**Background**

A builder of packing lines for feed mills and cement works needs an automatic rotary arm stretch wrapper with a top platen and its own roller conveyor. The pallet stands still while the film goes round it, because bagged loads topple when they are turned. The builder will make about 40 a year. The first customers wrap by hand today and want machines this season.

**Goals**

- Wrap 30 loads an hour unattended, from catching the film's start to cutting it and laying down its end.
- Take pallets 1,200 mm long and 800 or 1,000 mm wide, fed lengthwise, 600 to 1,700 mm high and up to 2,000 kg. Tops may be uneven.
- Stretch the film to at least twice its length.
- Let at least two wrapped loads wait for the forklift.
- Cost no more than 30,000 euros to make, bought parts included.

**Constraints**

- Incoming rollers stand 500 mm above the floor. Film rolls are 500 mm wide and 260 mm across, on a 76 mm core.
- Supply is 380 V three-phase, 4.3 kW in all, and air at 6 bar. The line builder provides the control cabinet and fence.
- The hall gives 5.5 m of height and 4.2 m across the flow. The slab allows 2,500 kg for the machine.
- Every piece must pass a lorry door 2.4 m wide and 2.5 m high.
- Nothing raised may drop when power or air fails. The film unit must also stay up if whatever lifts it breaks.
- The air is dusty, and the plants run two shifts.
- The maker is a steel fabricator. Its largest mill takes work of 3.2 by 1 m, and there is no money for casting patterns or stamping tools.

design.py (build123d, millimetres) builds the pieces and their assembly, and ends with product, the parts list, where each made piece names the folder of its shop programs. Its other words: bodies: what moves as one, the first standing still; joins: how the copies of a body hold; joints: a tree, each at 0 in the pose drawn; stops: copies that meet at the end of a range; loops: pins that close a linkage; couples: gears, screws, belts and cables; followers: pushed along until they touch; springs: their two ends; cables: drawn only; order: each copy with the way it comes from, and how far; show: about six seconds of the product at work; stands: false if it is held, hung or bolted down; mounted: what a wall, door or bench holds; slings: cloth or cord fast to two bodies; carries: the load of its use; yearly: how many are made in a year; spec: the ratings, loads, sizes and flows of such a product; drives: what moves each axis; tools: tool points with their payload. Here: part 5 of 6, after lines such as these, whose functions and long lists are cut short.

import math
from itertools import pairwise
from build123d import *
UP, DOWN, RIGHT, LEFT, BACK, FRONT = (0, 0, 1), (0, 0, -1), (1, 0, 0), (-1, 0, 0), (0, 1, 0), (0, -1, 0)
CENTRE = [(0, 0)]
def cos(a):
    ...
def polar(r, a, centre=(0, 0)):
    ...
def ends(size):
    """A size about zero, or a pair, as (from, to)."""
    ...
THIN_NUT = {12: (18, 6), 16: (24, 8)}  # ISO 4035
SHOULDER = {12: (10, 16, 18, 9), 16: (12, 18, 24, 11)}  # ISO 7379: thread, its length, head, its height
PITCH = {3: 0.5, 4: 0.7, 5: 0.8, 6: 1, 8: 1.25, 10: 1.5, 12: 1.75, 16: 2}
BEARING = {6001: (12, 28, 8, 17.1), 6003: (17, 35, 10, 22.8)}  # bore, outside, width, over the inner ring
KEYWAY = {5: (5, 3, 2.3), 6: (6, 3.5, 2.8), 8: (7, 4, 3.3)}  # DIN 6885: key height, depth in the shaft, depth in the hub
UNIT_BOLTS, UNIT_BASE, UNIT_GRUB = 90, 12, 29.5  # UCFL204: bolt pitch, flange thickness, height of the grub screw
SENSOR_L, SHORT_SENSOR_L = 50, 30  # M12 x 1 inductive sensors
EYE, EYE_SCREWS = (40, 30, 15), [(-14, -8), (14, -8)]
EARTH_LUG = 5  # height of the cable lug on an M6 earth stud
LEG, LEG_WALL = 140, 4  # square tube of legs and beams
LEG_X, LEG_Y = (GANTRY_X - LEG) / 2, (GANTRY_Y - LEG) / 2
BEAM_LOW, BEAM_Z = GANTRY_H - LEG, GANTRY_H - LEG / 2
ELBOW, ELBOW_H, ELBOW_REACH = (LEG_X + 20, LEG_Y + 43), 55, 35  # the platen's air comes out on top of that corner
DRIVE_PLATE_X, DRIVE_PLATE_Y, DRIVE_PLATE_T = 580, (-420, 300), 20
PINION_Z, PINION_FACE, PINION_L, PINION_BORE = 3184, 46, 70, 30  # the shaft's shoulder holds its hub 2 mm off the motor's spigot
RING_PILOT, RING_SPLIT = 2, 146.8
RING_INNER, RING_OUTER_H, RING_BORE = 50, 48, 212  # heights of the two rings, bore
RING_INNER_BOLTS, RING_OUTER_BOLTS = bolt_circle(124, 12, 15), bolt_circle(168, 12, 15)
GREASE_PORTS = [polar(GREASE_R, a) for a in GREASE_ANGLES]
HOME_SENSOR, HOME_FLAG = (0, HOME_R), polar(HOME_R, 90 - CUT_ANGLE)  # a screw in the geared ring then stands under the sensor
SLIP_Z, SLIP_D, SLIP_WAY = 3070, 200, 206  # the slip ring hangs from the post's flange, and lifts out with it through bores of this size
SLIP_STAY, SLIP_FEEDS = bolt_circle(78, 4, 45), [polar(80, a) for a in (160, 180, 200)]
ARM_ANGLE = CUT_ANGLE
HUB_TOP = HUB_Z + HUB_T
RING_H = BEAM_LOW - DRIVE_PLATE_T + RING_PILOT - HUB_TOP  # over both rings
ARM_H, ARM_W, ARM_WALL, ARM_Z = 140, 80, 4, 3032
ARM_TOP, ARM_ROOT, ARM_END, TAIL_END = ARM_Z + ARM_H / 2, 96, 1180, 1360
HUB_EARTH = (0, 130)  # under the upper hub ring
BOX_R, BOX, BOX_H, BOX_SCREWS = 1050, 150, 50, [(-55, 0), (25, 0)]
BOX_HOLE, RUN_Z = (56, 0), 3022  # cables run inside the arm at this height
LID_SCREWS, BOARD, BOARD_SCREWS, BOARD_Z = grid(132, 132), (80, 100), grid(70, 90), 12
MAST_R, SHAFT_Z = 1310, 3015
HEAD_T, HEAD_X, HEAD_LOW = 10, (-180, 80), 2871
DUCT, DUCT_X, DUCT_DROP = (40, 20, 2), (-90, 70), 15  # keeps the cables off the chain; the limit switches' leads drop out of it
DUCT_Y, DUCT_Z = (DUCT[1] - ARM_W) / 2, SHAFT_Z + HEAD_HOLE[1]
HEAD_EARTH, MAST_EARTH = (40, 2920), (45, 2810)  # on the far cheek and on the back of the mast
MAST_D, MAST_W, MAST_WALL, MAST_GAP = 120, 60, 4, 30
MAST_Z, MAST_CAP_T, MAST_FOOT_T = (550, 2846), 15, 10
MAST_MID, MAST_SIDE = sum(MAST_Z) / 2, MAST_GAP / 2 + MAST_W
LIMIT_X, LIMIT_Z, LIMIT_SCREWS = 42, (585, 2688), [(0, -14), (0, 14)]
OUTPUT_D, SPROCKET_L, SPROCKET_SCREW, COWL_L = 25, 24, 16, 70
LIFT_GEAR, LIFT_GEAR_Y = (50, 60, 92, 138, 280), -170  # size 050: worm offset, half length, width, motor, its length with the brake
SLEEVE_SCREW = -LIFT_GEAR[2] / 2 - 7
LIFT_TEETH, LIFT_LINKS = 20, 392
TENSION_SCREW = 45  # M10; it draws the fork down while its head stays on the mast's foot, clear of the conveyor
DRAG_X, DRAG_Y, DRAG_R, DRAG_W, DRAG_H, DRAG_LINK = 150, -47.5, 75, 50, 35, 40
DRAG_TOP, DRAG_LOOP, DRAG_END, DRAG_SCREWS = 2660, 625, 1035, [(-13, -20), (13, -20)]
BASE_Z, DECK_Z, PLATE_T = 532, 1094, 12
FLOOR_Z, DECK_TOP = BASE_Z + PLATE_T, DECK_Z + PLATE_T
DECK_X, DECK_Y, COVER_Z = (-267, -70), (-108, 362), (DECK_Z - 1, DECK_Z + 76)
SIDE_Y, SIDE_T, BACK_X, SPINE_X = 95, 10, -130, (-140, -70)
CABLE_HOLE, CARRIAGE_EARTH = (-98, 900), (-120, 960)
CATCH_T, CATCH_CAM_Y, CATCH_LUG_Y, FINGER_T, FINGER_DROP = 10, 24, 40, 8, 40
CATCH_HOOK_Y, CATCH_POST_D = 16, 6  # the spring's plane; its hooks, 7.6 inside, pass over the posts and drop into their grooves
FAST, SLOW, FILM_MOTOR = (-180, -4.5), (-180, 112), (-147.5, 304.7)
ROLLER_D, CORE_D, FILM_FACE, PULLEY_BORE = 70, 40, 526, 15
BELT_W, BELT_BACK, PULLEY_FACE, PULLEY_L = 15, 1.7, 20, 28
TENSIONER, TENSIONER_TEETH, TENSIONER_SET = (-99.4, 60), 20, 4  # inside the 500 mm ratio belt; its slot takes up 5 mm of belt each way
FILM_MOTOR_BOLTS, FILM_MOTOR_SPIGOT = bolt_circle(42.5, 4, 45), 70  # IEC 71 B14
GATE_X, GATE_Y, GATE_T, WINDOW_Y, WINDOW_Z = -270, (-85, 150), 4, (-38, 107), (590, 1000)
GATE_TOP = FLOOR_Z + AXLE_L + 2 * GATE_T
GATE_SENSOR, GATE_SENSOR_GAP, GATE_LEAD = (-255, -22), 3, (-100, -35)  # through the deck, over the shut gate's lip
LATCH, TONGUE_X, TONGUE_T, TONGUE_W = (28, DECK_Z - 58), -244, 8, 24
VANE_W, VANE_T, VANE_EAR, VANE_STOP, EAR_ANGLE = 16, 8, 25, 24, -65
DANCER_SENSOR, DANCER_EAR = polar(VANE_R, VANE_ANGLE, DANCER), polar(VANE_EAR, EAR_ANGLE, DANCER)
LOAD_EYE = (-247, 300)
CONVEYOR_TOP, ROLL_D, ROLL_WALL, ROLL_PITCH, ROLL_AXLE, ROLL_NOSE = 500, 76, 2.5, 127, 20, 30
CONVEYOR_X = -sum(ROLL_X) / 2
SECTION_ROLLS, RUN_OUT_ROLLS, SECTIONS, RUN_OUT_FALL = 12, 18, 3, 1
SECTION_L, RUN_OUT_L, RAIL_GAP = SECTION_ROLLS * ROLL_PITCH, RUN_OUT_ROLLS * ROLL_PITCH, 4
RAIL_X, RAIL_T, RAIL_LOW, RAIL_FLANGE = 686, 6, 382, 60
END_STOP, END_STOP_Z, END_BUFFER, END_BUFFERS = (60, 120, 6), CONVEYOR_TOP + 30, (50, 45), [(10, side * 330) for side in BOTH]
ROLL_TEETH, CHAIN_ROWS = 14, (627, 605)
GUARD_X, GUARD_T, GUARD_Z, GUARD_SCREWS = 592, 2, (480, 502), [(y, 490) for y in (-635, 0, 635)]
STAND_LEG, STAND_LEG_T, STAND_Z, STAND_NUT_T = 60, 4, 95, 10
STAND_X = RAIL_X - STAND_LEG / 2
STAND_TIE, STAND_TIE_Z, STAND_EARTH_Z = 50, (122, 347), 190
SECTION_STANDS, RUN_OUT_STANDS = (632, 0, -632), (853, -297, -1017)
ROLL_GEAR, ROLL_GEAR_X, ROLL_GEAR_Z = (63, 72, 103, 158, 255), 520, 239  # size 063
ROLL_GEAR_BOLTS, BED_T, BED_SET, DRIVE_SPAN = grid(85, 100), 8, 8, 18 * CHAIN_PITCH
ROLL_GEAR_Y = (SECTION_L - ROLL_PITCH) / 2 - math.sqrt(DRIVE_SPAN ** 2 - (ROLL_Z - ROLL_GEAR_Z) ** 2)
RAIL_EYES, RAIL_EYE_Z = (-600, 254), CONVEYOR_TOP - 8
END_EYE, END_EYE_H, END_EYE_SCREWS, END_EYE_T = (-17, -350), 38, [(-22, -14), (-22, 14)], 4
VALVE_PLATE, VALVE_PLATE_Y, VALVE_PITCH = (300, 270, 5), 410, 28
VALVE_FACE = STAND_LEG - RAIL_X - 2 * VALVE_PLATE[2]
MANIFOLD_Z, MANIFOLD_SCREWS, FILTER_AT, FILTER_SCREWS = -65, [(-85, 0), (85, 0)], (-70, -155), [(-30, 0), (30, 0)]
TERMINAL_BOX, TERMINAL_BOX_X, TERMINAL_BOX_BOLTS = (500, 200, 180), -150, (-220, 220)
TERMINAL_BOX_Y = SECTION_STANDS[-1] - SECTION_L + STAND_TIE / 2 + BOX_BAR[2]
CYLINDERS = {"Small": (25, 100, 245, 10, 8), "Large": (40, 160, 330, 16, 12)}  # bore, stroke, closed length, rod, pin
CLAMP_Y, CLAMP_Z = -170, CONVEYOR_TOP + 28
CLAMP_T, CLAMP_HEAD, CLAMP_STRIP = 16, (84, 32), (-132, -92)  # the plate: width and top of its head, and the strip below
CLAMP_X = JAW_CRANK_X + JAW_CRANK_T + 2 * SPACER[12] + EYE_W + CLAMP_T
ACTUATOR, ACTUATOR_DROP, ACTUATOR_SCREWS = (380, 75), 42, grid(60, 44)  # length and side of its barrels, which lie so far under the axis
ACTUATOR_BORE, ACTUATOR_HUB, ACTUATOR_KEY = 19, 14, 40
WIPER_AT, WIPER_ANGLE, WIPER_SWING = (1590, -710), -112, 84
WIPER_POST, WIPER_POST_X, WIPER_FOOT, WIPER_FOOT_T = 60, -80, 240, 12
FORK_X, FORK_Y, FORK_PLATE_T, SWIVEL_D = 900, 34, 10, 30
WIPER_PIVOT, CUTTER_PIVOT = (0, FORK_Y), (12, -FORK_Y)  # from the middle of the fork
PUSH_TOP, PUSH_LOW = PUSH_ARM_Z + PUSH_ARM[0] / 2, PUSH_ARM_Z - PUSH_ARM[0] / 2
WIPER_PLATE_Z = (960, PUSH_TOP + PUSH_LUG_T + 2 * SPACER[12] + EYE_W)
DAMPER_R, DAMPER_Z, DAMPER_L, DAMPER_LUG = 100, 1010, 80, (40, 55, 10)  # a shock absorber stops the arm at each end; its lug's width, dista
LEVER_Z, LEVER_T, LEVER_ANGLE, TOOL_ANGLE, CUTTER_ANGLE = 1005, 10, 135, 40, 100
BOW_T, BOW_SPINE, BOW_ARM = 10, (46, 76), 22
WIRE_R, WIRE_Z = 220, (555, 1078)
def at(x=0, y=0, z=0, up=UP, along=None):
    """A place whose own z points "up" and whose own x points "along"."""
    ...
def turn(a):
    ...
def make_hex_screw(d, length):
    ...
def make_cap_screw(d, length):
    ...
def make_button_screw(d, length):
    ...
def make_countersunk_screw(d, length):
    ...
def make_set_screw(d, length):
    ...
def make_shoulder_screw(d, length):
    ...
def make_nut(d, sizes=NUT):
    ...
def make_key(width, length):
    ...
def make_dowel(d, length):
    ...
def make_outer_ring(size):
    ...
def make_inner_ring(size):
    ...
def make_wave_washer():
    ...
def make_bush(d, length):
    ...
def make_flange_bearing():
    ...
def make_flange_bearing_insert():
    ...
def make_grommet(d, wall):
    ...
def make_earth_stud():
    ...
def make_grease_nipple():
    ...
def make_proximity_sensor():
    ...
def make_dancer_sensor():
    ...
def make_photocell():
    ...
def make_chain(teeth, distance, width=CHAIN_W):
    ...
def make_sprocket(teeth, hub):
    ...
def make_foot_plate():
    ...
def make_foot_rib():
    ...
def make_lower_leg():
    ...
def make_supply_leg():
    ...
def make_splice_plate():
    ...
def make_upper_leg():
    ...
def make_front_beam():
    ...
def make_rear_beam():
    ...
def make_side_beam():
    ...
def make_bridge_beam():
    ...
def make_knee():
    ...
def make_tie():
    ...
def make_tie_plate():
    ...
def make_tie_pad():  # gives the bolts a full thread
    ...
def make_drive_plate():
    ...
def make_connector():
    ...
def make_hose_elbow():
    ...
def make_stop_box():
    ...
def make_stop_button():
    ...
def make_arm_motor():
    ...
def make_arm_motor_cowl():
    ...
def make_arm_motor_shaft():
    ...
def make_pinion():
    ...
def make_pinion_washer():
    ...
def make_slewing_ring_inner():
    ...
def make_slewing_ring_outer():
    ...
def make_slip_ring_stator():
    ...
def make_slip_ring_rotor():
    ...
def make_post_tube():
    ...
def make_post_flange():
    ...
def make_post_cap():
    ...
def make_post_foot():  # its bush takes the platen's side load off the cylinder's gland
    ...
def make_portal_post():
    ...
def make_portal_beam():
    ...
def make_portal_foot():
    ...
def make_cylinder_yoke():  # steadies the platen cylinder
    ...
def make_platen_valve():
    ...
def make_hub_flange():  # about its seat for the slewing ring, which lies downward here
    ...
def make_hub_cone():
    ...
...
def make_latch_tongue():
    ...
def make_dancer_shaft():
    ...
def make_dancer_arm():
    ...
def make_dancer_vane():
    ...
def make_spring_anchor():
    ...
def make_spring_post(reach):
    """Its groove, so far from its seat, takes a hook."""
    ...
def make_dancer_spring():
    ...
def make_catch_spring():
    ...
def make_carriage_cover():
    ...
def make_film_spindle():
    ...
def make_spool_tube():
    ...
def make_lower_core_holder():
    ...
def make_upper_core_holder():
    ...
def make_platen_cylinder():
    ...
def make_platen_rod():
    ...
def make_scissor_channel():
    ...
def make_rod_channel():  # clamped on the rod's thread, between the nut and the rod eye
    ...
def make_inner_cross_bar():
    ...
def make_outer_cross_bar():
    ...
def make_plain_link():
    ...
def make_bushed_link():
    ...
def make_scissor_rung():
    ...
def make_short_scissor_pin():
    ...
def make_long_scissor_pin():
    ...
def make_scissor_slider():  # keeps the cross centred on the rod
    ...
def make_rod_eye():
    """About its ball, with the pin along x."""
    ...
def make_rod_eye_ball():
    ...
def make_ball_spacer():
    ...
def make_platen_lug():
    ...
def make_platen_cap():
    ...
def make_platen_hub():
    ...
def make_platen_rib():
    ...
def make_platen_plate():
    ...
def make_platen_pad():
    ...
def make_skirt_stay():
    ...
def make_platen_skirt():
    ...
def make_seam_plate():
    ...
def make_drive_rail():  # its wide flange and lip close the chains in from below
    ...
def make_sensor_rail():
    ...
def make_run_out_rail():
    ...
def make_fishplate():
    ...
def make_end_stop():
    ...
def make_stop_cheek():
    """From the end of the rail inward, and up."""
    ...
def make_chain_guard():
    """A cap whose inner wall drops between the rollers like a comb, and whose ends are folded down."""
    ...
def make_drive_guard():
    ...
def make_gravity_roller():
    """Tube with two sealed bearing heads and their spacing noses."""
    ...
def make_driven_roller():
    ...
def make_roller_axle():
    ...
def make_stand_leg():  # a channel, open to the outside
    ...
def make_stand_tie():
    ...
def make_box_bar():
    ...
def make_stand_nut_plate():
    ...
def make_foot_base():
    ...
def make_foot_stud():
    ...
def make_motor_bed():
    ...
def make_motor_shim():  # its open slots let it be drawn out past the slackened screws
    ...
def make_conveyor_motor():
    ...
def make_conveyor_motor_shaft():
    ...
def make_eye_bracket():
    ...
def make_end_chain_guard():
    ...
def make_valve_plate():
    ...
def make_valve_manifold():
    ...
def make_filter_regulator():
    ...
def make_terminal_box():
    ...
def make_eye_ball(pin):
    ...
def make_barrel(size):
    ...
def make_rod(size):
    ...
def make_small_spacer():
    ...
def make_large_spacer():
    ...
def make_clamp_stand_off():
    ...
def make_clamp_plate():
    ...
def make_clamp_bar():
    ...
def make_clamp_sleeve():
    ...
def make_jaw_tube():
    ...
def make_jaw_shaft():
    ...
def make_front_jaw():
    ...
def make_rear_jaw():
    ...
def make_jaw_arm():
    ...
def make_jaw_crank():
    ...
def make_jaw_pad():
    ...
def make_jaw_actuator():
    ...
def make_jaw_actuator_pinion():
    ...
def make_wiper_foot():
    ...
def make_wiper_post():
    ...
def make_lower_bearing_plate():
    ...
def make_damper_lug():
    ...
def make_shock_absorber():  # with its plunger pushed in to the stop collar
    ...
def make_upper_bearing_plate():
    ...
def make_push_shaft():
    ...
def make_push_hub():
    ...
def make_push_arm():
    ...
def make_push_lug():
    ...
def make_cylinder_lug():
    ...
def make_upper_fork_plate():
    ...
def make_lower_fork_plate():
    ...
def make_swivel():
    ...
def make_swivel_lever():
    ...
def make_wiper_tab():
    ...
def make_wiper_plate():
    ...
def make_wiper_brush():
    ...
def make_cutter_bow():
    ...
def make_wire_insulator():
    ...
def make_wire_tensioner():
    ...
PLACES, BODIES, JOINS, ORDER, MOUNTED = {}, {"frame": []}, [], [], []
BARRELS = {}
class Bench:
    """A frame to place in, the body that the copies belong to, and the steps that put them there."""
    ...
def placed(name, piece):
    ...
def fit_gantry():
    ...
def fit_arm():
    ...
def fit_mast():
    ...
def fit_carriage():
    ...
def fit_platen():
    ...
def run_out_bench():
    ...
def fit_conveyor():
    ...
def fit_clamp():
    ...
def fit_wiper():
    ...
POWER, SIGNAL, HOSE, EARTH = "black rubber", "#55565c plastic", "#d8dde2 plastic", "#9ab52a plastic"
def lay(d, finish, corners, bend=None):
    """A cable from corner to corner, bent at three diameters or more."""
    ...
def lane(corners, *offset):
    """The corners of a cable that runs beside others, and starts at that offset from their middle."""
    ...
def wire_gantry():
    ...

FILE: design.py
def wire_arm():
    arm = Bench(turn(ARM_ANGLE), "arm")
    mast, box = arm.on(Pos(MAST_R, 0)), arm.on(Pos(BOX_R, 0, ARM_TOP))
    car, under_lid, plugs = mast.on(body="lift"), BOX_H - 8, BOARD_Z + 9.3

    def from_rotor(y):
        return arm.via((84, y, SLIP_Z), (84, y, RUN_Z))

    def from_board(x, y, plug_y, plug_x=4):
        hole = BOX_HOLE[0] + x
        return box.via((plug_x, plug_y, plugs), (plug_x, plug_y, under_lid), (hole, y, under_lid), (hole, y, RUN_Z - ARM_TOP + 20))

    def into_duct(y, z):
        return mast.via((DUCT_X[0] - 35, DUCT_Y + y, RUN_Z - 40 + z), (DUCT_X[0] - 25, DUCT_Y + y, DUCT_Z + z))

    def to_carriage(y, z, x, low):
        """Through the duct and the head's cover, down the drag chain and round to the carriage's side."""
        back = DRAG_Y - 2 * DRAG_R
        loop = [(DRAG_X + x, *polar(DRAG_R / cos(22.5), -22.5 - 45 * k, (DRAG_Y - DRAG_R, DRAG_LOOP))) for k in range(4)]
        return (into_duct(y, z) + mast.via((DRAG_X + x, DUCT_Y + y, DUCT_Z + z), (DRAG_X + x, DRAG_Y, DRAG_TOP + 60))
                + car.via(*loop, (DRAG_X + x, back, DRAG_END + 60 + x), (20 - x, back + 35, DRAG_END + 60 + x), (20 - x, back + 35, CABLE_HOLE[1] + low)))

    stud_y, lug_z, lug = HUB_EARTH[1], ARM_TOP - EARTH_LUG + 1, EARTH_LUG - 1
    lay(3, EARTH, arm.via((0, 84, SLIP_Z), (0, 84, SLIP_Z - 15), (0, stud_y - 20, SLIP_Z - 15), (0, stud_y - 20, lug_z), (0, stud_y - 6, lug_z)))
    (x, z), (y, low), cheek = HEAD_EARTH, MAST_EARTH, ARM_W / 2 + HEAD_T + lug
    lay(3, EARTH, mast.via((x + 6, cheek, z), (105, cheek, z), (105, y, low + 25), (MAST_D / 2 + lug, y, low + 25), (MAST_D / 2 + lug, y, low + 6)))
    (x, z), side = CARRIAGE_EARTH, SIDE_Y + SIDE_T + lug
    motor_z, (hole_x, hole_z), under_deck = SHAFT_Z - 145, CABLE_HOLE, DECK_Z - 10  # the carriage's leads cross the web 20 mm over its top edge
    lay(3, EARTH, car.via((x, side, z + 6), (x, side, under_deck), (-80, side + 12, under_deck), (-80, FILM_MOTOR[1], under_deck), (-80, FILM_MOTOR[1], DECK_Z - 35)))
    lay(10, POWER, from_rotor(-20) + arm.via((BOX_R - 200, 0, RUN_Z - 15), (BOX_R, 0, RUN_Z), (BOX_R, -72, RUN_Z), (BOX_R, -72, motor_z), (BOX_R, LIFT_GEAR_Y, motor_z))
        + mast.via((-LIFT_GEAR[1] - 115, LIFT_GEAR_Y, motor_z)))
    lay(5, SIGNAL, from_board(-4, -0.5, 2, 28) + arm.via((BOX_R + 12, -12, RUN_Z + 8), (BOX_R + 12, -72, RUN_Z + 8), (BOX_R + 12, -72, motor_z), (BOX_R + 12, LIFT_GEAR_Y + 20, motor_z))
        + mast.via((-LIFT_GEAR[1] - 115, LIFT_GEAR_Y + 20, motor_z)))
    lay(7, SIGNAL, from_rotor(20) + arm.via((BOX_R - 100, 20, RUN_Z + 20)) + from_board(-6, 6, 36)[::-1])
    lay(8, POWER, from_rotor(0) + arm.via((BOX_R - 300, 12, RUN_Z - 40)) + to_carriage(0, 0, 0, 0)
        + car.via((hole_x, -162, hole_z), (hole_x, 135, hole_z), (-60, 135, under_deck), (-60, FILM_MOTOR[1], under_deck + 2), (-60, FILM_MOTOR[1], DECK_Z - 35)))
    for k, z in enumerate(LIMIT_Z):
        x, y, low = DUCT_DROP + 2 - 4 * k, DUCT_Y - 2, -9 - 5 * k
        lay(4, SIGNAL, from_board(3, 6 - 5 * k, 18 - 16 * k) + into_duct(-2, low)
            + mast.via((x, y, DUCT_Z + low), (x, y, MAST_Z[1] - 30), (LIMIT_X, -MAST_SIDE + 35, z + 60), (LIMIT_X, -MAST_SIDE + 35, z), (LIMIT_X, -MAST_SIDE, z)))
    lay(4, SIGNAL, from_board(3, -6, -14) + to_carriage(5.5, -5.5, 8, -7)
        + car.via((hole_x + 6, -162, hole_z - 7), (hole_x + 6, 150, hole_z - 7), (hole_x - 2, 150, under_deck + 3),
                  (hole_x - 2, 236, under_deck + 3), (LOAD_EYE[0], 236, under_deck + 3), (LOAD_EYE[0], LOAD_EYE[1] - EYE[0] / 2, under_deck + 3)))
    (x, y), z = DANCER_SENSOR, DECK_TOP + 4 - SHORT_SENSOR_L
    lay(4, SIGNAL, from_board(-4, -6, -30) + to_carriage(5.5, 5.5, -8, 20)
        + car.via((SPINE_X[0] - 8, -135, hole_z + 20), (SPINE_X[0] - 8, -112, z), (SPINE_X[0] - 8, y - 18, z), (*polar(45, -30, DANCER_SENSOR), z), (*polar(6, -30, DANCER_SENSOR), z)))
    (x, y), (u, v), z = GATE_SENSOR, GATE_LEAD, COVER_Z[1] - 12
    lay(4, SIGNAL, from_board(8, -1, 18, 28) + to_carriage(5, 10, -14, 8)
        + car.via((u, -162, hole_z + 8), (u, v, hole_z + 8), (u, v, z), (u - 40, v - 25, z), (x + 20, v - 25, z), (x, y, z), (x, y, GATE_TOP + GATE_SENSOR_GAP + SENSOR_L + 6)))

def wire_conveyor():
    shop, run_z = Bench(Pos(CONVEYOR_X, 0)), RAIL_LOW - 4
    box_y, box_top = TERMINAL_BOX_Y, (sum(STAND_TIE_Z) + TERMINAL_BOX[1]) / 2
    left, right = (TERMINAL_BOX_X + x for x in ends(TERMINAL_BOX[0]))
    motors = [(ROLL_GEAR_X - 40, ROLL_GEAR_Y - ROLL_GEAR[1] - 75 - k * SECTION_L, run_z) for k in range(SECTIONS)]
    for k, (x, y, z) in enumerate(motors[:2]):
        lay(10, POWER, shop.via((50 + 25 * k, box_y + 120, box_top), (50 + 25 * k, box_y + 120, z), (x - 90 + 25 * k, box_y + 400, z), (x - 90 + 25 * k, y, z), (x, y, z)))
    (x, y, z), gap = motors[2], -1.5 * SECTION_L
    lay(20, POWER, shop.via((left, box_y + 60, 260), (left - 120, box_y + 60, 260), (left - 120, gap, 260), (-RAIL_X, gap, 365), (-RAIL_X - 115, gap, 310), (-RAIL_X - 115, gap, 160),
                            (-RAIL_X, gap, 105), (x - 150, gap, 105), (x - 150, y, z), (x, y, z)))
    edge = -RAIL_X - EYE[2] / 2
    for k, y in enumerate((RAIL_EYES[0], RAIL_EYES[1] - SECTION_L, RAIL_EYES[0] - SECTION_L)):
        z = run_z - 2 - 6 * k
        lay(4, SIGNAL, shop.via((edge, y, RAIL_EYE_Z - EYE[1] / 2), (edge, y, z), (edge, box_y + 150 - 15 * k, z), (left + 30, box_y + 150 - 15 * k, z), (left + 30, box_y + 150 - 15 * k, box_top)))
    x, y, z = RAIL_X + END_EYE[0] + EYE[2] / 2, END_EYE[1] - 2 * SECTION_L + EYE[0] / 2, GUARD_Z[1] + GUARD_T + END_EYE_H
    lay(4, SIGNAL, shop.via((x, y, z), (x, y + 30, z), (RAIL_X + 6, y + 50, z - 20), (RAIL_X + 6, y + 50, run_z - 2), (50, y + 50, run_z - 2), (50, box_y + 60, run_z - 2), (50, box_y + 60, box_top)))

    leg_x, last = STAND_LEG / 2 - STAND_X + EARTH_LUG - 1, SECTION_STANDS[-1]
    studs = [(last - k * SECTION_L, STAND_EARTH_Z) for k in range(SECTIONS)]
    studs.append(run_out_bench().point(0, RUN_OUT_STANDS[-1], STAND_EARTH_Z)[1:])
    for k, (y, z) in enumerate(studs):  # each frame has its own earth wire
        x, start, toward = leg_x + 30 + 6 * k, box_y + 120 - 10 * k, math.copysign(1, box_y - y)
        lay(4, EARTH, shop.via((left, start, STAND_EARTH_Z), (x, start, STAND_EARTH_Z), (x, y + 70 * toward, z), (leg_x, y + 40 * toward, z), (leg_x, y + 6 * toward, z)))

    panel = shop.on(Pos(VALVE_FACE, VALVE_PLATE_Y - SECTION_L, RAIL_LOW))
    (y, z), front, edge = FILTER_AT, box_y + TERMINAL_BOX[2], -VALVE_PLATE[0] / 2 - 40
    lay(8, SIGNAL, shop.via((left + 40, front, 300), (left + 40, front + 300, 300)) + panel.via((-10, edge - 20, MANIFOLD_Z), (-10, -95, MANIFOLD_Z)))
    lay(8, HOSE, shop.via((left + 40, front, 230), (left + 40, front + 300, 230)) + panel.via((-25, edge - 20, z), (-25, y - 22, z)))
    lay(8, HOSE, panel.via((-25, y + 22, z), (-25, -10, z), (-10, 60, z), (-10, 60, MANIFOLD_Z - 30)))

    def from_valve(k, row):
        return panel.via((0, VALVE_PITCH * k, MANIFOLD_Z + 9 * row), (70, VALVE_PITCH * k, MANIFOLD_Z + 9 * row))

    def port(word, row):
        """Rows -1 and 1 are the hoses to the two ports, row 0 the lead of the reed switches."""
        bore, stroke, *_ = CYLINDERS[word]
        return (5.5, bore / 2 + 11, 55 + stroke / 2 + row * (stroke / 2 + 22)) if row else (bore / 2 + 1, 0, 55 + stroke / 2)

    def to_cylinder(name, word, side, row):
        x, y, z = port(word, row)
        return BARRELS[name].via((side * (55 + 8 * row), y, z - 60), (side * (55 + 8 * row), y, z), (side * x, y, z))

    lines = ((-1, 6, HOSE), (0, 4, SIGNAL), (1, 6, HOSE))
    to_clamp = shop.via((-350, -1000, 250), (-350, -380, 250), (RAIL_X - 200, -380, 90), (RAIL_X + 90, -380, 90))
    actuator, (length, side) = Bench(at(CLAMP_X + CLAMP_T, CLAMP_Y, CLAMP_Z, RIGHT)), ACTUATOR
    for row, d, finish in lines:
        x, y, z = port("Large", row)
        lay(d, finish, from_valve(1, row) + lane(to_clamp, 4, 0, 8 * row) + BARRELS["rear jaw"].via((-35, -180, z), (-35, y, z), (-x, y, z)))
        x, y = row * (length / 2 - 15), -ACTUATOR_DROP - side / 2 - 16 * abs(row)
        lay(d, finish, from_valve(2, row) + lane(to_clamp, -4, 0, 8 * row) + actuator.via((x, -260, side / 2), (x, y, side / 2)))

    stand = Bench(Pos(*WIPER_AT) * turn(WIPER_ANGLE))
    arm, below = stand.on(body="push arm"), WIPER_PLATE_Z[0] - 85
    to_wiper = (shop.via((100, -1340, 300), (RAIL_X + 60, -1340, 300), (RAIL_X + 60, -1340, 45))
                + stand.via((WIPER_POST_X - 30, -170, 45), (WIPER_POST_X - 30, -60, 690), (WIPER_POST_X - 30, -60, below), (-30, -60, below)))
    along_arm = arm.via((90, 0, below), (250, 0, PUSH_LOW - 24), (FORK_X - 400, 0, PUSH_LOW - 24))
    for k, name in ((0, "wiper"), (-1, "cutter")):
        for row, d, finish in lines:
            lay(d, finish, from_valve(k, row) + lane(to_wiper + along_arm, 0, 4 + 8 * k, 8 * row) + to_cylinder(name, "Small", -1, row))
    for row, d, finish in lines:
        lay(d, finish, from_valve(-2, row) + lane(to_wiper, 0, -12, 8 * row) + stand.via((20, 95 - 8 * row, below - 30 + 8 * row), (20, 95 - 8 * row, DAMPER_Z + 40)) + to_cylinder("push", "Large", 1, row))
    bow = stand.on(Pos(FORK_X, 0) * Pos(*CUTTER_PIVOT) * turn(-CUTTER_ANGLE), "cutter")
    spine = sum(BOW_SPINE) / 2
    for j, z in zip((-1, 1), WIRE_Z):
        lay(5, POWER, shop.via((right - 30, front, 300 + 4 * j), (right - 30, -1340, 300 + 4 * j)) + lane(to_wiper + along_arm, 0, 12, 4 * j)[1:] + arm.via((FORK_X - 60, 8 * j - 30, PUSH_LOW - 50))
            + bow.via((spine, -14, PUSH_LOW - 50 + 4 * j), (spine, -20, z), (WIRE_R, -20, z), (WIRE_R, -2, z)))
    lay(0.8, "steel", bow.via((WIRE_R, 0, WIRE_Z[0] + 2), (WIRE_R, 0, WIRE_Z[1] - 2)))  # the hot wire


def fit_cables():
    wire_gantry()
    wire_arm()
    wire_conveyor()


fit_gantry()
fit_conveyor()
fit_clamp()
fit_arm()
fit_mast()
fit_carriage()
fit_platen()
fit_wiper()
fit_cables()

if __name__ == "__main__":
    assembly = Compound(children=[
        *placed("Foot plate", make_foot_plate()),  # Foot plate
        *placed("Lower leg", make_lower_leg()),  # Lower leg
        *placed("Foot rib", make_foot_rib()),  # Foot rib
        *placed("Splice plate", make_splice_plate()),  # Splice plate
        *placed("Tie pad", make_tie_pad()),  # Tie pad
        *placed("Supply leg", make_supply_leg()),  # Supply leg
        *placed("Earth stud", make_earth_stud()),  # Earth stud
        *placed("Tie", make_tie()),  # Tie
        *placed("Tie plate", make_tie_plate()),  # Tie plate
        *placed("Hex screw M10x20", make_hex_screw(10, 20)),  # Hex screw M10x20
        *placed("Front beam", make_front_beam()),  # Front beam
        *placed("Bridge beam", make_bridge_beam()),  # Bridge beam
        *placed("Rear beam", make_rear_beam()),  # Rear beam
        *placed("Side beam", make_side_beam()),  # Side beam
        *placed("Drive plate", make_drive_plate()),  # Drive plate
        *placed("Upper leg", make_upper_leg()),  # Upper leg
        *placed("Knee", make_knee()),  # Knee
        *placed("Hex screw M12x35", make_hex_screw(12, 35)),  # Hex screw M12x35
        *placed("Nut M12", make_nut(12)),  # Nut M12
        *placed("Grommet 50x4", make_grommet(50, 4)),  # Grommet 50x4
        *placed("Hose elbow", make_hose_elbow()),  # Hose elbow
        *placed("Connector", make_connector()),  # Connector
        *placed("Stop box", make_stop_box()),  # Stop box
        *placed("Stop button", make_stop_button()),  # Stop button
        *placed("Cap screw M4x12", make_cap_screw(4, 12)),  # Cap screw M4x12
        *placed("Arm motor", make_arm_motor()),  # Arm motor
        *placed("Arm motor cowl", make_arm_motor_cowl()),  # Arm motor cowl
        *placed("Arm motor shaft", make_arm_motor_shaft()),  # Arm motor shaft
        *placed("Key 8x56", make_key(8, 56)),  # Key 8x56
        *placed("Pinion", make_pinion()),  # Pinion
        *placed("Pinion washer", make_pinion_washer()),  # Pinion washer
        *placed("Hex screw M10x25", make_hex_screw(10, 25)),  # Hex screw M10x25
        *placed("Hub cone", make_hub_cone()),  # Hub cone
        *placed("Lower hub ring", make_lower_hub_ring()),  # Lower hub ring
        *placed("Arm tube", make_arm_tube()),  # Arm tube
        *placed("Tail tube", make_tail_tube()),  # Tail tube
        *placed("Upper hub ring", make_upper_hub_ring()),  # Upper hub ring
        *placed("Hub flange", make_hub_flange()),  # Hub flange
        *placed("Motor cheek", make_motor_cheek()),  # Motor cheek
        *placed("Bearing cheek", make_bearing_cheek()),  # Bearing cheek
        *placed("Head roof", make_head_roof()),  # Head roof
        *placed("Head plate", make_head_plate()),  # Head plate
        *placed("Cable duct", make_cable_duct()),  # Cable duct
        *placed("Slip ring rotor", make_slip_ring_rotor()),  # Slip ring rotor
        *placed("Slip ring stator", make_slip_ring_stator()),  # Slip ring stator
        *placed("Slewing ring outer", make_slewing_ring_outer()),  # Slewing ring outer
        *placed("Slewing ring inner", make_slewing_ring_inner()),  # Slewing ring inner
        *placed("Cap screw M12x55", make_cap_screw(12, 55)),  # Cap screw M12x55
        *placed("Hex screw M8x16", make_hex_screw(8, 16)),  # Hex screw M8x16
        *placed("Hex screw M12x45", make_hex_screw(12, 45)),  # Hex screw M12x45
        *placed("Grease nipple", make_grease_nipple()),  # Grease nipple
        *placed("Proximity sensor", make_proximity_sensor()),  # Proximity sensor
        *placed("Thin nut M12x1", make_nut(12, THIN_NUT)),  # Thin nut M12x1
        *placed("Post tube", make_post_tube()),  # Post tube
        *placed("Post flange", make_post_flange()),  # Post flange
        *placed("Post cap", make_post_cap()),  # Post cap
        *placed("Post foot", make_post_foot()),  # Post foot
        *placed("Cap screw M8x30", make_cap_screw(8, 30)),  # Cap screw M8x30
        *placed("Weight face", make_weight_face()),  # Weight face
        *placed("Weight slug", make_weight_slug()),  # Weight slug
        *placed("Weight cheek", make_weight_cheek()),  # Weight cheek
        *placed("Hex screw M12x120", make_hex_screw(12, 120)),  # Hex screw M12x120
        *placed("Junction box", make_junction_box()),  # Junction box
        *placed("Cap screw M4x8", make_cap_screw(4, 8)),  # Cap screw M4x8
        *placed("Sensor board", make_sensor_board()),  # Sensor board
        *placed("Cap screw M3x8", make_cap_screw(3, 8)),  # Cap screw M3x8
        *placed("Junction box lid", make_junction_box_lid()),  # Junction box lid
        *placed("Cap screw M4x16", make_cap_screw(4, 16)),  # Cap screw M4x16
        *placed("Mast foot", make_mast_foot()),  # Mast foot
        *placed("Mast tube", make_mast_tube()),  # Mast tube
        *placed("Mast sensor tube", make_mast_sensor_tube()),  # Mast sensor tube
        *placed("Mast strip", make_mast_strip()),  # Mast strip
        *placed("Mast cap", make_mast_cap()),  # Mast cap
        *placed("Drag chain tab", make_drag_chain_tab()),  # Drag chain tab
        *placed("Buffer", make_buffer()),  # Buffer
        *placed("Limit switch", make_limit_switch()),  # Limit switch
        *placed("Fork block", make_fork_block()),  # Fork block
        *placed("Fork cheek", make_fork_cheek()),  # Fork cheek
        *placed("Idler sprocket", make_idler_sprocket()),  # Idler sprocket
        *placed("Idler sprocket hub", make_idler_sprocket_hub()),  # Idler sprocket hub
        *placed("Idler pin", make_idler_pin()),  # Idler pin
        *placed("Tension screw", make_hex_screw(10, TENSION_SCREW)),  # Tension screw
        *placed("Duct bush", make_duct_bush()),  # Duct bush
        *placed("Hex screw M12x25", make_hex_screw(12, 25)),  # Hex screw M12x25
        *placed("Lift motor", make_lift_motor()),  # Lift motor
        *placed("Lift motor cowl", make_lift_motor_cowl()),  # Lift motor cowl
        *placed("Lift motor sleeve", make_lift_motor_sleeve()),  # Lift motor sleeve
        *placed("Hex screw M8x20", make_hex_screw(8, 20)),  # Hex screw M8x20
        *placed("Lift sprocket", make_sprocket(LIFT_TEETH, 50)),  # Lift sprocket
        *placed("Lift shaft", make_lift_shaft()),  # Lift shaft
        *placed("Key 8x28", make_key(8, 28)),  # Key 8x28
        *placed("Set screw M6x10", make_set_screw(6, 10)),  # Set screw M6x10
        *placed("Flange bearing", make_flange_bearing()),  # Flange bearing
        *placed("Flange bearing insert", make_flange_bearing_insert()),  # Flange bearing insert
        *placed("Set screw M6x6", make_set_screw(6, 6)),  # Set screw M6x6
        *placed("Lift chain", make_lift_chain()),  # Lift chain
        *placed("Head cover", make_head_cover()),  # Head cover
        *placed("Grommet 32x2", make_grommet(32, 2)),  # Grommet 32x2
        *placed("Button screw M5x12", make_button_screw(5, 12)),  # Button screw M5x12
        *placed("Carriage base", make_carriage_base()),  # Carriage base
        *placed("Carriage back", make_carriage_back()),  # Carriage back
        *placed("Carriage side", make_carriage_side()),  # Carriage side
        *placed("Wheel lug", make_wheel_lug()),  # Wheel lug
        *placed("Chain anchor", make_chain_anchor()),  # Chain anchor
        *placed("Anchor lug", make_anchor_lug()),  # Anchor lug
        *placed("Cap screw M10x20", make_cap_screw(10, 20)),  # Cap screw M10x20
        *placed("Hinge lug", make_hinge_lug()),  # Hinge lug
        *placed("Gate sill", make_gate_sill()),  # Gate sill
        *placed("Catch lug", make_catch_lug()),  # Catch lug
        *placed("Catch spring lug", make_catch_spring_lug()),  # Catch spring lug
        *placed("Catch hub", make_swivel()),  # Catch hub
        *placed("Catch finger", make_catch_finger()),  # Catch finger
        *placed("Catch cam", make_catch_cam()),  # Catch cam
        *placed("Catch spring", make_catch_spring()),  # Catch spring
        *placed("Short spring post", make_spring_post(CATCH_CAM_Y - CATCH_HOOK_Y)),  # Short spring post
        *placed("Long spring post", make_spring_post(CATCH_LUG_Y - CATCH_HOOK_Y)),  # Long spring post
        *placed("Dowel 5x20", make_dowel(5, 20)),  # Dowel 5x20
        *placed("Chain attachment", make_chain_attachment()),  # Chain attachment
        *placed("Nut M4", make_nut(4)),  # Nut M4
        *placed("Cap screw M5x25", make_cap_screw(5, 25)),  # Cap screw M5x25
        *placed("Nut M5", make_nut(5)),  # Nut M5
        *placed("Guide wheel stud", make_guide_wheel_stud()),  # Guide wheel stud
        *placed("Guide wheel", make_guide_wheel()),  # Guide wheel
        *placed("Roller core", make_roller_core()),  # Roller core
        *placed("Roller cover", make_roller_cover()),  # Roller cover
        *placed("Bearing 6003 outer ring", make_outer_ring(6003)),  # Bearing 6003 outer ring
        *placed("Bearing 6003 inner ring", make_inner_ring(6003)),  # Bearing 6003 inner ring
        *placed("Wave washer", make_wave_washer()),  # Wave washer
        *placed("Fixed idler axle", make_fixed_idler_axle()),  # Fixed idler axle
        *placed("Idler tube", make_idler_tube()),  # Idler tube
        *placed("Bearing 6001 outer ring", make_outer_ring(6001)),  # Bearing 6001 outer ring
        *placed("Bearing 6001 inner ring", make_inner_ring(6001)),  # Bearing 6001 inner ring
        *placed("Countersunk screw M5x25", make_countersunk_screw(5, 25)),  # Countersunk screw M5x25
        *placed("Gate", make_gate()),  # Gate
        *placed("Gate knuckle", make_gate_knuckle()),  # Gate knuckle
        *placed("Gate rib", make_gate_rib()),  # Gate rib
        *placed("Idler axle", make_idler_axle()),  # Idler axle
        *placed("Countersunk screw M5x16", make_countersunk_screw(5, 16)),  # Countersunk screw M5x16
        *placed("Latch body", make_latch_body()),  # Latch body
        *placed("Latch knob", make_latch_knob()),  # Latch knob
        *placed("Latch tongue", make_latch_tongue()),  # Latch tongue
        *placed("Torque hinge head", make_torque_hinge_head()),  # Torque hinge head
        *placed("Torque hinge sleeve", make_torque_hinge_sleeve()),  # Torque hinge sleeve
        *placed("Bush 12x9", make_bush(12, 9)),  # Bush 12x9
        *placed("Dancer shaft", make_dancer_shaft()),  # Dancer shaft
        *placed("Dancer arm", make_dancer_arm()),  # Dancer arm
        *placed("Carriage deck", make_carriage_deck()),  # Carriage deck
        *placed("Dowel 6x20", make_dowel(6, 20)),  # Dowel 6x20
        *placed("Dancer sensor", make_dancer_sensor()),  # Dancer sensor
        *placed("Gate sensor", make_proximity_sensor()),  # Gate sensor
        *placed("Belt idler stud", make_belt_idler_stud()),  # Belt idler stud
        *placed("Belt idler", make_belt_idler()),  # Belt idler
        *placed("Photocell", make_photocell()),  # Photocell
        *placed("Cap screw M4x20", make_cap_screw(4, 20)),  # Cap screw M4x20
        *placed("Countersunk screw M6x25", make_countersunk_screw(6, 25)),  # Countersunk screw M6x25
        *placed("Dancer vane", make_dancer_vane()),  # Dancer vane
        *placed("Set screw M5x10", make_set_screw(5, 10)),  # Set screw M5x10
        *placed("Spring anchor", make_spring_anchor()),  # Spring anchor
        *placed("Dancer spring", make_dancer_spring()),  # Dancer spring
        *placed("Film motor", make_film_motor()),  # Film motor
        *placed("Film motor shaft", make_film_motor_shaft()),  # Film motor shaft
        *placed("Motor pulley", make_pulley(20, 14, 24)),  # Motor pulley
        *placed("Set screw M5x6", make_set_screw(5, 6)),  # Set screw M5x6
        *placed("Button screw M6x20", make_button_screw(6, 20)),  # Button screw M6x20
        *placed("Key 5x50", make_key(5, 50)),  # Key 5x50
        *placed("Large pulley", make_pulley(60, PULLEY_BORE, 36)),  # Large pulley
        *placed("Small pulley", make_pulley(24, PULLEY_BORE, 27)),  # Small pulley
        *placed("Motor belt", make_belt((FAST, 60), (FILM_MOTOR, 20))),  # Motor belt
        *placed("Ratio belt", make_belt((FAST, 24), (TENSIONER, TENSIONER_TEETH), (SLOW, 60))),  # Ratio belt
        *placed("Carriage cover", make_carriage_cover()),  # Carriage cover
        *placed("Grommet 30x10", make_grommet(30, 10)),  # Grommet 30x10
        *placed("Drag chain bracket", make_drag_chain_bracket()),  # Drag chain bracket
        *placed("Hex screw M6x12", make_hex_screw(6, 12)),  # Hex screw M6x12
        *placed("Drag chain", make_drag_chain()),  # Drag chain
        *placed("Button screw M5x8", make_button_screw(5, 8)),  # Button screw M5x8
        *placed("Film spindle", make_film_spindle()),  # Film spindle
        *placed("Countersunk screw M10x30", make_countersunk_screw(10, 30)),  # Countersunk screw M10x30
        *placed("Lower core holder", make_lower_core_holder()),  # Lower core holder
        *placed("Spool tube", make_spool_tube()),  # Spool tube
        *placed("Upper core holder", make_upper_core_holder()),  # Upper core holder
        *placed("Portal beam", make_portal_beam()),  # Portal beam
        *placed("Portal post", make_portal_post()),  # Portal post
        *placed("Portal foot", make_portal_foot()),  # Portal foot
        *placed("Cylinder yoke", make_cylinder_yoke()),  # Cylinder yoke
        *placed("Hex screw M8x25", make_hex_screw(8, 25)),  # Hex screw M8x25
        *placed("Platen valve", make_platen_valve()),  # Platen valve
        *placed("Cap screw M5x40", make_cap_screw(5, 40)),  # Cap screw M5x40
        *placed("Platen cylinder", make_platen_cylinder()),  # Platen cylinder
        *placed("Platen rod", make_platen_rod()),  # Platen rod
        *placed("Cap screw M8x25", make_cap_screw(8, 25)),  # Cap screw M8x25
        *placed("Scissor channel", make_scissor_channel()),  # Scissor channel
        *placed("Rod channel", make_rod_channel()),  # Rod channel
        *placed("Rod eye", make_rod_eye()),  # Rod eye
        *placed("Rod eye ball", make_rod_eye_ball()),  # Rod eye ball
        *placed("Ball spacer", make_ball_spacer()),  # Ball spacer
        *placed("Shoulder screw 16x50", make_shoulder_screw(16, 50)),  # Shoulder screw 16x50
        *placed("Scissor slider", make_scissor_slider()),  # Scissor slider
        *placed("Bush 20x21.5", make_bush(20, 21.5)),  # Bush 20x21.5
        *placed("Thin nut M16x1.5", make_nut(16, THIN_NUT)),  # Thin nut M16x1.5
        *placed("Platen plate", make_platen_plate()),  # Platen plate
        *placed("Platen hub", make_platen_hub()),  # Platen hub
        *placed("Platen cap", make_platen_cap()),  # Platen cap
        *placed("Platen lug", make_platen_lug()),  # Platen lug
        *placed("Platen rib", make_platen_rib()),  # Platen rib
        *placed("Skirt stay", make_skirt_stay()),  # Skirt stay
        *placed("Platen pad", make_platen_pad()),  # Platen pad
        *placed("Platen skirt", make_platen_skirt()),  # Platen skirt
        *placed("Seam plate", make_seam_plate()),  # Seam plate
        *placed("Button screw M6x10", make_button_screw(6, 10)),  # Button screw M6x10
        *placed("Cap screw M8x16", make_cap_screw(8, 16)),  # Cap screw M8x16
        *placed("Inner cross bar", make_inner_cross_bar()),  # Inner cross bar
        *placed("Scissor rung", make_scissor_rung()),  # Scissor rung
        *placed("Button screw M8x20", make_button_screw(8, 20)),  # Button screw M8x20
        *placed("Long scissor pin", make_long_scissor_pin()),  # Long scissor pin
        *placed("Short scissor pin", make_short_scissor_pin()),  # Short scissor pin
        *placed("Plain link", make_plain_link()),  # Plain link
        *placed("Bushed link", make_bushed_link()),  # Bushed link
        *placed("Outer cross bar", make_outer_cross_bar()),  # Outer cross bar
        *placed("Shoulder screw 12x30", make_shoulder_screw(12, 30)),  # Shoulder screw 12x30
        *placed("Drive rail", make_drive_rail()),  # Drive rail
        *placed("Stand leg", make_stand_leg()),  # Stand leg
        *placed("Stand tie", make_stand_tie()),  # Stand tie
        *placed("Stand nut plate", make_stand_nut_plate()),  # Stand nut plate
        *placed("Sensor rail", make_sensor_rail()),  # Sensor rail
        *placed("Motor bed", make_motor_bed()),  # Motor bed
        *placed("Drive guard", make_drive_guard()),  # Drive guard
        *placed("Clamp stand-off", make_clamp_stand_off()),  # Clamp stand-off
        *placed("Clamp plate", make_clamp_plate()),  # Clamp plate
        *placed("Clamp bar", make_clamp_bar()),  # Clamp bar
        *placed("Thin nut M16", make_nut(16, THIN_NUT)),  # Thin nut M16
        *placed("Foot stud", make_foot_stud()),  # Foot stud
        *placed("Foot base", make_foot_base()),  # Foot base
        *placed("Fishplate", make_fishplate()),  # Fishplate
        *placed("Hex screw M10x16", make_hex_screw(10, 16)),  # Hex screw M10x16
        *placed("Motor shim", make_motor_shim()),  # Motor shim
        *placed("Hex screw M8x30", make_hex_screw(8, 30)),  # Hex screw M8x30
        *placed("Conveyor motor", make_conveyor_motor()),  # Conveyor motor
        *placed("Conveyor motor shaft", make_conveyor_motor_shaft()),  # Conveyor motor shaft
        *placed("Drive sprocket", make_sprocket(ROLL_TEETH, 41)),  # Drive sprocket
        *placed("Driven roller axle", make_roller_axle()),  # Driven roller axle
        *placed("Driven roller", make_driven_roller()),  # Driven roller
        *placed("Drive chain", make_chain(ROLL_TEETH, DRIVE_SPAN)),  # Drive chain
        *placed("Roller chain", make_chain(ROLL_TEETH, ROLL_PITCH)),  # Roller chain
        *placed("Chain guard", make_chain_guard()),  # Chain guard
        *placed("Valve plate", make_valve_plate()),  # Valve plate
        *placed("Box bar", make_box_bar()),  # Box bar
        *placed("End chain guard", make_end_chain_guard()),  # End chain guard
        *placed("Eye bracket", make_eye_bracket()),  # Eye bracket
        *placed("Valve manifold", make_valve_manifold()),  # Valve manifold
        *placed("Filter regulator", make_filter_regulator()),  # Filter regulator
        *placed("Terminal box", make_terminal_box()),  # Terminal box
        *placed("Run-out rail", make_run_out_rail()),  # Run-out rail
        *placed("End stop", make_end_stop()),  # End stop
        *placed("Stop cheek", make_stop_cheek()),  # Stop cheek
        *placed("End buffer", make_buffer(*END_BUFFER, 10)),  # End buffer
        *placed("Gravity roller axle", make_roller_axle()),  # Gravity roller axle
        *placed("Gravity roller", make_gravity_roller()),  # Gravity roller
        *placed("Clamp sleeve", make_clamp_sleeve()),  # Clamp sleeve
        *placed("Bush 30x16", make_bush(30, 16)),  # Bush 30x16
        *placed("Jaw tube", make_jaw_tube()),  # Jaw tube
        *placed("Jaw crank", make_jaw_crank()),  # Jaw crank
        *placed("Jaw arm", make_jaw_arm()),  # Jaw arm
        *placed("Rear jaw", make_rear_jaw()),  # Rear jaw
        *placed("Front jaw", make_front_jaw()),  # Front jaw
        *placed("Jaw shaft", make_jaw_shaft()),  # Jaw shaft
        *placed("Key 6x40", make_key(6, ACTUATOR_KEY)),  # Key 6x40
        *placed("Jaw actuator", make_jaw_actuator()),  # Jaw actuator
        *placed("Jaw actuator pinion", make_jaw_actuator_pinion()),  # Jaw actuator pinion
        *placed("Bush 12x16", make_bush(12, 16)),  # Bush 12x16
        *placed("Jaw pad", make_jaw_pad()),  # Jaw pad
        *placed("Small cylinder", make_barrel(CYLINDERS["Small"])),  # Small cylinder
        *placed("Small cylinder rod", make_rod(CYLINDERS["Small"])),  # Small cylinder rod
        *placed("Small cylinder ball", make_eye_ball(8)),  # Small cylinder ball
        *placed("Small spacer", make_small_spacer()),  # Small spacer
        *placed("Cap screw M8x35", make_cap_screw(8, 35)),  # Cap screw M8x35
        *placed("Wiper foot", make_wiper_foot()),  # Wiper foot
        *placed("Wiper post", make_wiper_post()),  # Wiper post
        *placed("Wiper rib", make_foot_rib()),  # Wiper rib
        *placed("Lower bearing plate", make_lower_bearing_plate()),  # Lower bearing plate
        *placed("Damper lug", make_damper_lug()),  # Damper lug
        *placed("Upper bearing plate", make_upper_bearing_plate()),  # Upper bearing plate
        *placed("Push hub", make_push_hub()),  # Push hub
        *placed("Push arm", make_push_arm()),  # Push arm
        *placed("Push lug", make_push_lug()),  # Push lug
        *placed("Upper fork plate", make_upper_fork_plate()),  # Upper fork plate
        *placed("Lower fork plate", make_lower_fork_plate()),  # Lower fork plate
        *placed("Cylinder lug", make_cylinder_lug()),  # Cylinder lug
        *placed("Swivel", make_swivel()),  # Swivel
        *placed("Swivel lever", make_swivel_lever()),  # Swivel lever
        *placed("Wiper tab", make_wiper_tab()),  # Wiper tab
        *placed("Wiper plate", make_wiper_plate()),  # Wiper plate
        *placed("Wiper brush", make_wiper_brush()),  # Wiper brush
        *placed("Shoulder screw 12x90", make_shoulder_screw(12, 90)),  # Shoulder screw 12x90
        *placed("Cutter bow", make_cutter_bow()),  # Cutter bow
        *placed("Wire tensioner", make_wire_tensioner()),  # Wire tensioner
        *placed("Wire insulator", make_wire_insulator()),  # Wire insulator
        *placed("Push shaft", make_push_shaft()),  # Push shaft
        *placed("Set screw M8x16", make_set_screw(8, 16)),  # Set screw M8x16
        *placed("Shock absorber", make_shock_absorber()),  # Shock absorber
        *placed("Large cylinder", make_barrel(CYLINDERS["Large"])),  # Large cylinder
        *placed("Large cylinder rod", make_rod(CYLINDERS["Large"])),  # Large cylinder rod
        *placed("Large cylinder ball", make_eye_ball(12)),  # Large cylinder ball
        *placed("Large spacer", make_large_spacer()),  # Large spacer
        *placed("Cap screw M12x45", make_cap_screw(12, 45)),  # Cap screw M12x45
    ])

S235, C45, ALLOY, ALU, POM = "mild steel S235", "steel C45", "alloy steel 42CrMo4", "aluminium 6061-T6", "acetal (POM)"
BLUE, YELLOW, GREY, PALE, BLACK, ZINC = "#0b3a72 paint", "#f2b108 paint", "#74767c paint", "#b4b6b8 paint", "#1d1c22 paint", "zinc steel"
STANDARDS = {"Hex screw": "ISO4017", "Cap screw": "ISO4762", "Button screw": "ISO7380", "Countersunk screw": "ISO10642", "Set screw": "ISO4026",
             "Nut": "ISO4032", "Thin nut": "ISO4035", "Dowel": "ISO2338"}
ARM_DRIVE = "helical gear motor 1.1 kW 380 V 2.7 A, 30:1, flange FF215, with 10 N m spring brake, encoder and thermal protector"
SLEWING_RING = "four-point ball slewing bearing with lip seals and two O-ring grease ports in the face of its inner ring, outer gear module 5, 82 teeth"
SLIP_RING = "through-bore slip ring, bore 121, with screened sections of 12 ways 400 V 10 A and 12 ways for signals"
LIFT_DRIVE = "worm gear motor size 050, 0.37 kW 380 V 1.1 A, 80:1, output flange, with 4 N m spring brake and 24 V two-channel encoder of 16 pulses"
GUIDE_WHEEL = "stud guide wheel 50 x 25, nylon tyre on two sealed ball bearings, M12"
FILM_DRIVE = "three-phase motor IEC 71 B14, 0.37 kW 380 V 1.1 A, 1370 rpm"
GATE_LATCH = "steel quarter-turn latch with wing knob, end stops and detent, M18 body"
GATE_HINGE = "press-in torque hinge 16 x 60, 10 N m, with knurled sleeve and head"

BELT_IDLER = "idler pulley HTD 5M, 20 teeth, 15 wide, on sealed ball bearings and an M12 stud"
PLATEN_DRIVE = "air cylinder ISO 15552, 50 x 1500, 6 bar, long rod, with 1400 N spring-applied rod lock, flange MF1, pilot checks in its ports and 4 to 20 mA stroke sensor"
ROD_END = "rod eye ISO 8139, M16 x 1.5, ball bore 16, PTFE-lined"
JAW_DRIVE = "rack-and-pinion rotary air cylinder, bore 63, 180 degrees, 36 N m at 6 bar, hollow pinion 19 with keyway, with cushions, flow controls and reed switches"
ROLL_DRIVE = "worm gear motor size 063, 0.75 kW 380 V 1.9 A, 40:1, with output shaft"
PALLET_ROLLER = "pallet conveyor roller 76 x 2.5, 1360 long, with sealed ball bearings and 20 mm axle tapped M10"
DRIVEN_ROLLER = f"{PALLET_ROLLER}, double sprocket 08B 14 teeth"


def made(material, finish, *names, **more):
    return {name: {"folder": name.lower().replace(" ", "_").replace("-", "_"), "material": material, "finish": finish, **more} for name in names}


def bought(name, material, finish, grams, *threads, **more):
    return {"bought": name, "material": material, "finish": finish, "grams": grams, **({"threads": sum(threads, [])} if threads else {}), **more}


def threads(d, span, points=CENTRE, axis="z", male=False, pitch=None):
    def point(u, v, w):
        return {"x": [w, u, v], "y": [u, w, v], "z": [u, v, w]}[axis]
    return [{"male": male, "d": d, "pitch": pitch or PITCH[d], "from": point(u, v, span[0]), "to": point(u, v, span[1])} for u, v in points]


def shoulder_screw(d, length):
    thread, thread_l, *_ = SHOULDER[d]
    return bought(f"shoulder screw {d} x {length}, M{thread}, ISO 7379, 12.9", "alloy steel 12.9", "blackened steel", round(0.0062 * d * d * (length + 22)), threads(thread, (0, -thread_l), male=True))


CONVEYORS = ("wrap conveyor", "middle conveyor", "outfeed conveyor")

product = {
    "name": "Rotary arm stretch wrapper with top platen",
    "yearly": 40,
    "pieces": {
        **{name: {"bought": f"{STANDARDS[kind]} {size}"} for name in PLACES for kind, _, size in [name.rpartition(" ")] if kind in STANDARDS},
        **{f"Bearing {size} {ring} ring": {"bought": f"BEARING {size}"} for size in BEARING for ring in ("outer", "inner")},
        **{f"Shoulder screw {d}x{length}": shoulder_screw(d, length) for d, length in ((12, 30), (12, 90), (16, 50))},
        **{f"Key {width}x{length}": bought(f"parallel key DIN 6885 A {width} x {KEYWAY[width][0]} x {length}", "steel", "steel", round(0.0075 * width * KEYWAY[width][0] * length)) for width, length in ((5, 50), (6, ACTUATOR_KEY), (8, 28), (8, 56))},
        "Bush 12x9": bought("flanged plain bush 12 x 14 x 9", "acetal", "black plastic", 0.8),
        "Bush 12x16": bought("flanged plain bush 12 x 14 x 16", "acetal", "black plastic", 1.2),
        "Bush 20x21.5": bought("flanged plain bush 20 x 23 x 21.5", "acetal", "black plastic", 3.7),
        "Bush 30x16": bought("flanged plain bush 30 x 34 x 16", "acetal", "black plastic", 5.9),
        **{f"Grommet {d}x{wall}": bought(f"open cable grommet for a {d} mm hole in a {wall} mm wall", "rubber", "black rubber", d / 6) for d, wall in ((50, 4), (32, 2), (30, 10))},
        "Flange bearing": bought("flange bearing unit UCFL204", "cast iron", "#1f4f8f paint", 490),
        "Flange bearing insert": bought("flange bearing unit UCFL204", "steel", "steel", 75, threads(6, (10, 14.1), [(0, UNIT_GRUB)], "y")),
        "Proximity sensor": bought("inductive sensor M12 x 1, 24 V PNP, 4 mm range", "brass", "nickel", 30, threads(12, (0, SENSOR_L), male=True, pitch=1)),
        "Dancer sensor": bought("short analogue inductive sensor M12 x 1, 24 V, output 4 to 20 mA, side cable", "brass", "nickel", 20, threads(12, (0, SHORT_SENSOR_L), male=True, pitch=1)),
        "Gate sensor": bought("inductive safety sensor M12 x 1, 24 V, two OSSD outputs, 4 mm range", "brass", "nickel", 30, threads(12, (0, SENSOR_L), male=True, pitch=1)),
        "Earth stud": bought("M6 earth weld stud with contact flange, cable lug and lock nut", "steel", "steel", 12),
        "Photocell": bought("diffuse photocell 24 V PNP, 2 m range", "ABS", "black plastic", 25),
        **made(S235, BLUE, "Foot plate", "Foot rib", "Lower leg", "Supply leg", "Splice plate", "Upper leg", "Front beam", "Side beam", "Bridge beam",
               "Knee", "Tie", "Tie plate", "Tie pad"),
        **made(S235, BLUE, "Rear beam", threads=threads(16, (LEG / 2, LEG / 2 - LEG_WALL), [(ELBOW[1] - LEG_Y, ELBOW[0])], "y", pitch=1.5)),
        **made(S235, BLUE, "Drive plate", threads=threads(12, (0, DRIVE_PLATE_T), [HOME_SENSOR], pitch=1) + threads(8, (RING_PILOT, DRIVE_PLATE_T), GREASE_PORTS, pitch=1)),
        "Grease nipple": bought("grease nipple DIN 71412 A, M8 x 1", "steel", ZINC, 4, threads(8, (0, -5.5), male=True, pitch=1)),
        "Connector": bought("modular heavy-duty socket size 24B, keyed: 400 V 16 A, signal and air modules", "aluminium", "grey paint", 420),
        "Hose elbow": bought("bulkhead elbow for 8 mm air hose, M16 x 1.5", "PA6", "black plastic", 30, threads(16, (0, -10), male=True, pitch=1.5)),
        "Stop box": bought("emergency stop station, 2 NC contacts, 24 V", "PC", "yellow plastic", 180),
        "Stop button": bought("emergency stop station, 2 NC contacts, 24 V", "PC", "red plastic", 30),
        **made(ALLOY, "steel", "Pinion"),
        **made(C45, "steel", "Lift shaft", "Idler pin"),
        **made(S235, ZINC, "Pinion washer", "Post tube", "Post flange", "Post cap", "Post foot", "Fork block", "Fork cheek"),
        **made(S235, YELLOW, "Portal post", "Portal beam", "Portal foot", "Cylinder yoke", "Hub flange", "Hub cone", "Upper hub ring", "Lower hub ring",
               "Arm tube", "Tail tube", "Weight face", "Weight cheek", "Weight slug", "Motor cheek", "Bearing cheek", "Head roof", "Head plate", "Head cover",
               "Cable duct", "Mast tube", "Mast sensor tube", "Mast strip", "Mast cap", "Mast foot", "Drag chain tab"),
        **made("FR4", "green plastic", "Sensor board"),
        "Arm motor": bought(ARM_DRIVE, "cast iron", "#3a3844 paint", 31000),
        "Arm motor cowl": bought(ARM_DRIVE, "steel", "#77777f paint", 3500),
        "Arm motor shaft": bought(ARM_DRIVE, "steel", "steel", 950, threads(10, (PINION_Z + 2 - BEAM_LOW, PINION_Z + 26 - BEAM_LOW))),
        "Slewing ring inner": bought(SLEWING_RING, "steel", "blackened steel", 12200, threads(12, (RING_H, RING_H - 32), RING_INNER_BOLTS)),
        "Slewing ring outer": bought(SLEWING_RING, "steel", "steel", 23000, threads(8, (RING_OUTER_H, RING_OUTER_H - 20), [HOME_FLAG])),
        "Slip ring stator": bought(SLIP_RING, "aluminium", "aluminium", 2900, threads(8, (BEAM_LOW - HUB_TOP, BEAM_LOW - HUB_TOP - 22), SLIP_STAY)),
        "Slip ring rotor": bought(SLIP_RING, "aluminium", "black paint", 3400),
        "Platen valve": bought("valve block G1/4, 24 V 3 W coils: monitored safety dump valve, 5/3 valve, regulator for the down stroke and 3/2 valve for the rod lock", "aluminium", "aluminium", 900),
        "Junction box": bought("junction box 150 x 150 x 50, IP65", "ABS", "black plastic", 180, threads(4, (BOX_H - 6, BOX_H - 20), LID_SCREWS), threads(3, (BOARD_Z, 3), BOARD_SCREWS)),
        "Junction box lid": bought("lid for junction box 150 x 150, with gasket", "ABS", "black plastic", 90),
        "Tension screw": bought(f"hex screw ISO 4017 M10 x {TENSION_SCREW}, 8.8, with polyamide locking patch DIN 267-28", "steel", ZINC, 36, threads(10, (0, -TENSION_SCREW), male=True)),
        "Duct bush": bought("open edge-protection bush for 40 x 20 x 2 tube", "rubber", "black rubber", 1.2),
        "Buffer": bought("rubber buffer 20 x 20, M6", "rubber", "black rubber", 12, threads(6, (0, -10), male=True)),
        "Limit switch": bought("inductive block sensor 20 x 40, 24 V PNP, 8 mm range, rear cable", "PBT", "#2c3524 plastic", 20),
        "Lift motor": bought(LIFT_DRIVE, "aluminium", "#a9abae paint", 11200),
        "Lift motor cowl": bought(LIFT_DRIVE, "PP", "black plastic", 350),
        "Lift motor sleeve": bought(LIFT_DRIVE, "steel", "steel", 600, threads(6, (OUTPUT_D / 2, 20), [(0, SLEEVE_SCREW)], "y")),
        "Lift sprocket": bought("sprocket 08B-1, 20 teeth, bore 25, keyway 8", "steel C45", "steel", 560, threads(6, (OUTPUT_D / 2, 25), [(0, SPROCKET_SCREW)], "y")),
        "Idler sprocket": bought("idler sprocket 08B-1, 20 teeth, with sealed ball bearing, bore 16", "steel C45", "steel", 420),
        "Idler sprocket hub": bought("idler sprocket 08B-1, 20 teeth, with sealed ball bearing, bore 16", "steel", "steel", 50),
        "Lift chain": bought(f"roller chain 08B-1, {LIFT_LINKS} pitches with its connecting link", "steel", "blackened steel", 3450),
        "Chain attachment": bought("connecting link 08B-1 with M2 attachment tabs on both plates, with spring clip", "steel", "blackened steel", 18),
        "Drag chain": bought("drag chain 50 x 35, R75, 2.7 m, with end links", "PA6", "black plastic", 900, flexible=True),
        **made(S235, YELLOW, "Carriage base", "Carriage side", "Carriage back", "Wheel lug", "Anchor lug", "Hinge lug", "Gate sill", "Gate", "Gate rib",
               "Gate knuckle", "Carriage cover", "Catch lug", "Catch spring lug"),
        "Catch hub": {"folder": "swivel", "material": S235, "finish": PALE},
        **made(S235, PALE, "Catch finger"),
        **made("wear steel 450 HB", PALE, "Catch cam"),
        **made(S235, YELLOW, "Carriage deck", threads=threads(12, (0, PLATE_T), [DANCER_SENSOR, GATE_SENSOR], pitch=1)),
        **made(S235, PALE, "Drag chain bracket"),
        **made(S235, ZINC, "Chain anchor", "Latch tongue", "Dancer shaft", "Dancer arm", "Dancer vane", "Film spindle"),
        **made(C45, "steel", "Roller core", "Idler axle", "Fixed idler axle"),
        **made(ALU, "aluminium", "Idler tube", "Spool tube"),
        **made(POM, "white plastic", "Lower core holder", "Upper core holder"),
        **made("rubber NBR", "#77777f rubber", "Roller cover"),
        **made("spring steel", "steel", "Dancer spring", "Catch spring"),
        "Wave washer": bought("wave spring washer for a 35 mm bearing, 34.6 x 29 x 0.4, 60 N", "spring steel", "steel", 0.9, flexible=True),
        "Guide wheel stud": bought(GUIDE_WHEEL, "steel", "blackened steel", 120, threads(12, (-8, -25), male=True)),
        "Guide wheel": bought(GUIDE_WHEEL, "PA6", "#4a4850 plastic", 85),
        **{f"{size} pulley": bought(f"timing pulley HTD 5M, {teeth} teeth, 15 wide, bore {bore} with keyway", "aluminium", "aluminium", grams,
                                    threads(5, (bore / 2, hub / 2), [(0, (PULLEY_FACE + PULLEY_L) / 2)], "y"))
           for size, teeth, bore, hub, grams in (("Motor", 20, 14, 24, 36), ("Small", 24, PULLEY_BORE, 27, 54), ("Large", 60, PULLEY_BORE, 36, 375))},
        "Motor belt": bought("timing belt HTD 825-5M-15", "rubber", "black rubber", 40),
        "Ratio belt": bought("timing belt HTD 500-5M-15", "rubber", "black rubber", 24),
        "Belt idler stud": bought(BELT_IDLER, "steel", "blackened steel", 130, threads(12, (-8, -25), male=True)),
        "Belt idler": bought(BELT_IDLER, "aluminium", "aluminium", 35),
        "Film motor": bought(FILM_DRIVE, "aluminium", "#8e9094 paint", 6300, threads(6, (0, -11), FILM_MOTOR_BOLTS)),
        "Film motor shaft": bought(FILM_DRIVE, "steel", "steel", 95),
        "Torque hinge head": bought(GATE_HINGE, "steel", "blackened steel", 48),
        "Torque hinge sleeve": bought(GATE_HINGE, "steel", "blackened steel", 46),
        "Latch body": bought(GATE_LATCH, "steel", "black paint", 50, threads(18, (0, -22), male=True, pitch=1.5)),
        "Latch knob": bought(GATE_LATCH, "steel", "black paint", 80, threads(5, (GATE_X - TONGUE_X - TONGUE_T, GATE_X - TONGUE_X + 12))),
        "Spring anchor": bought("spring anchor M8 x 30", "steel", "zinc steel", 17, threads(8, (0, -VANE_T), male=True)),
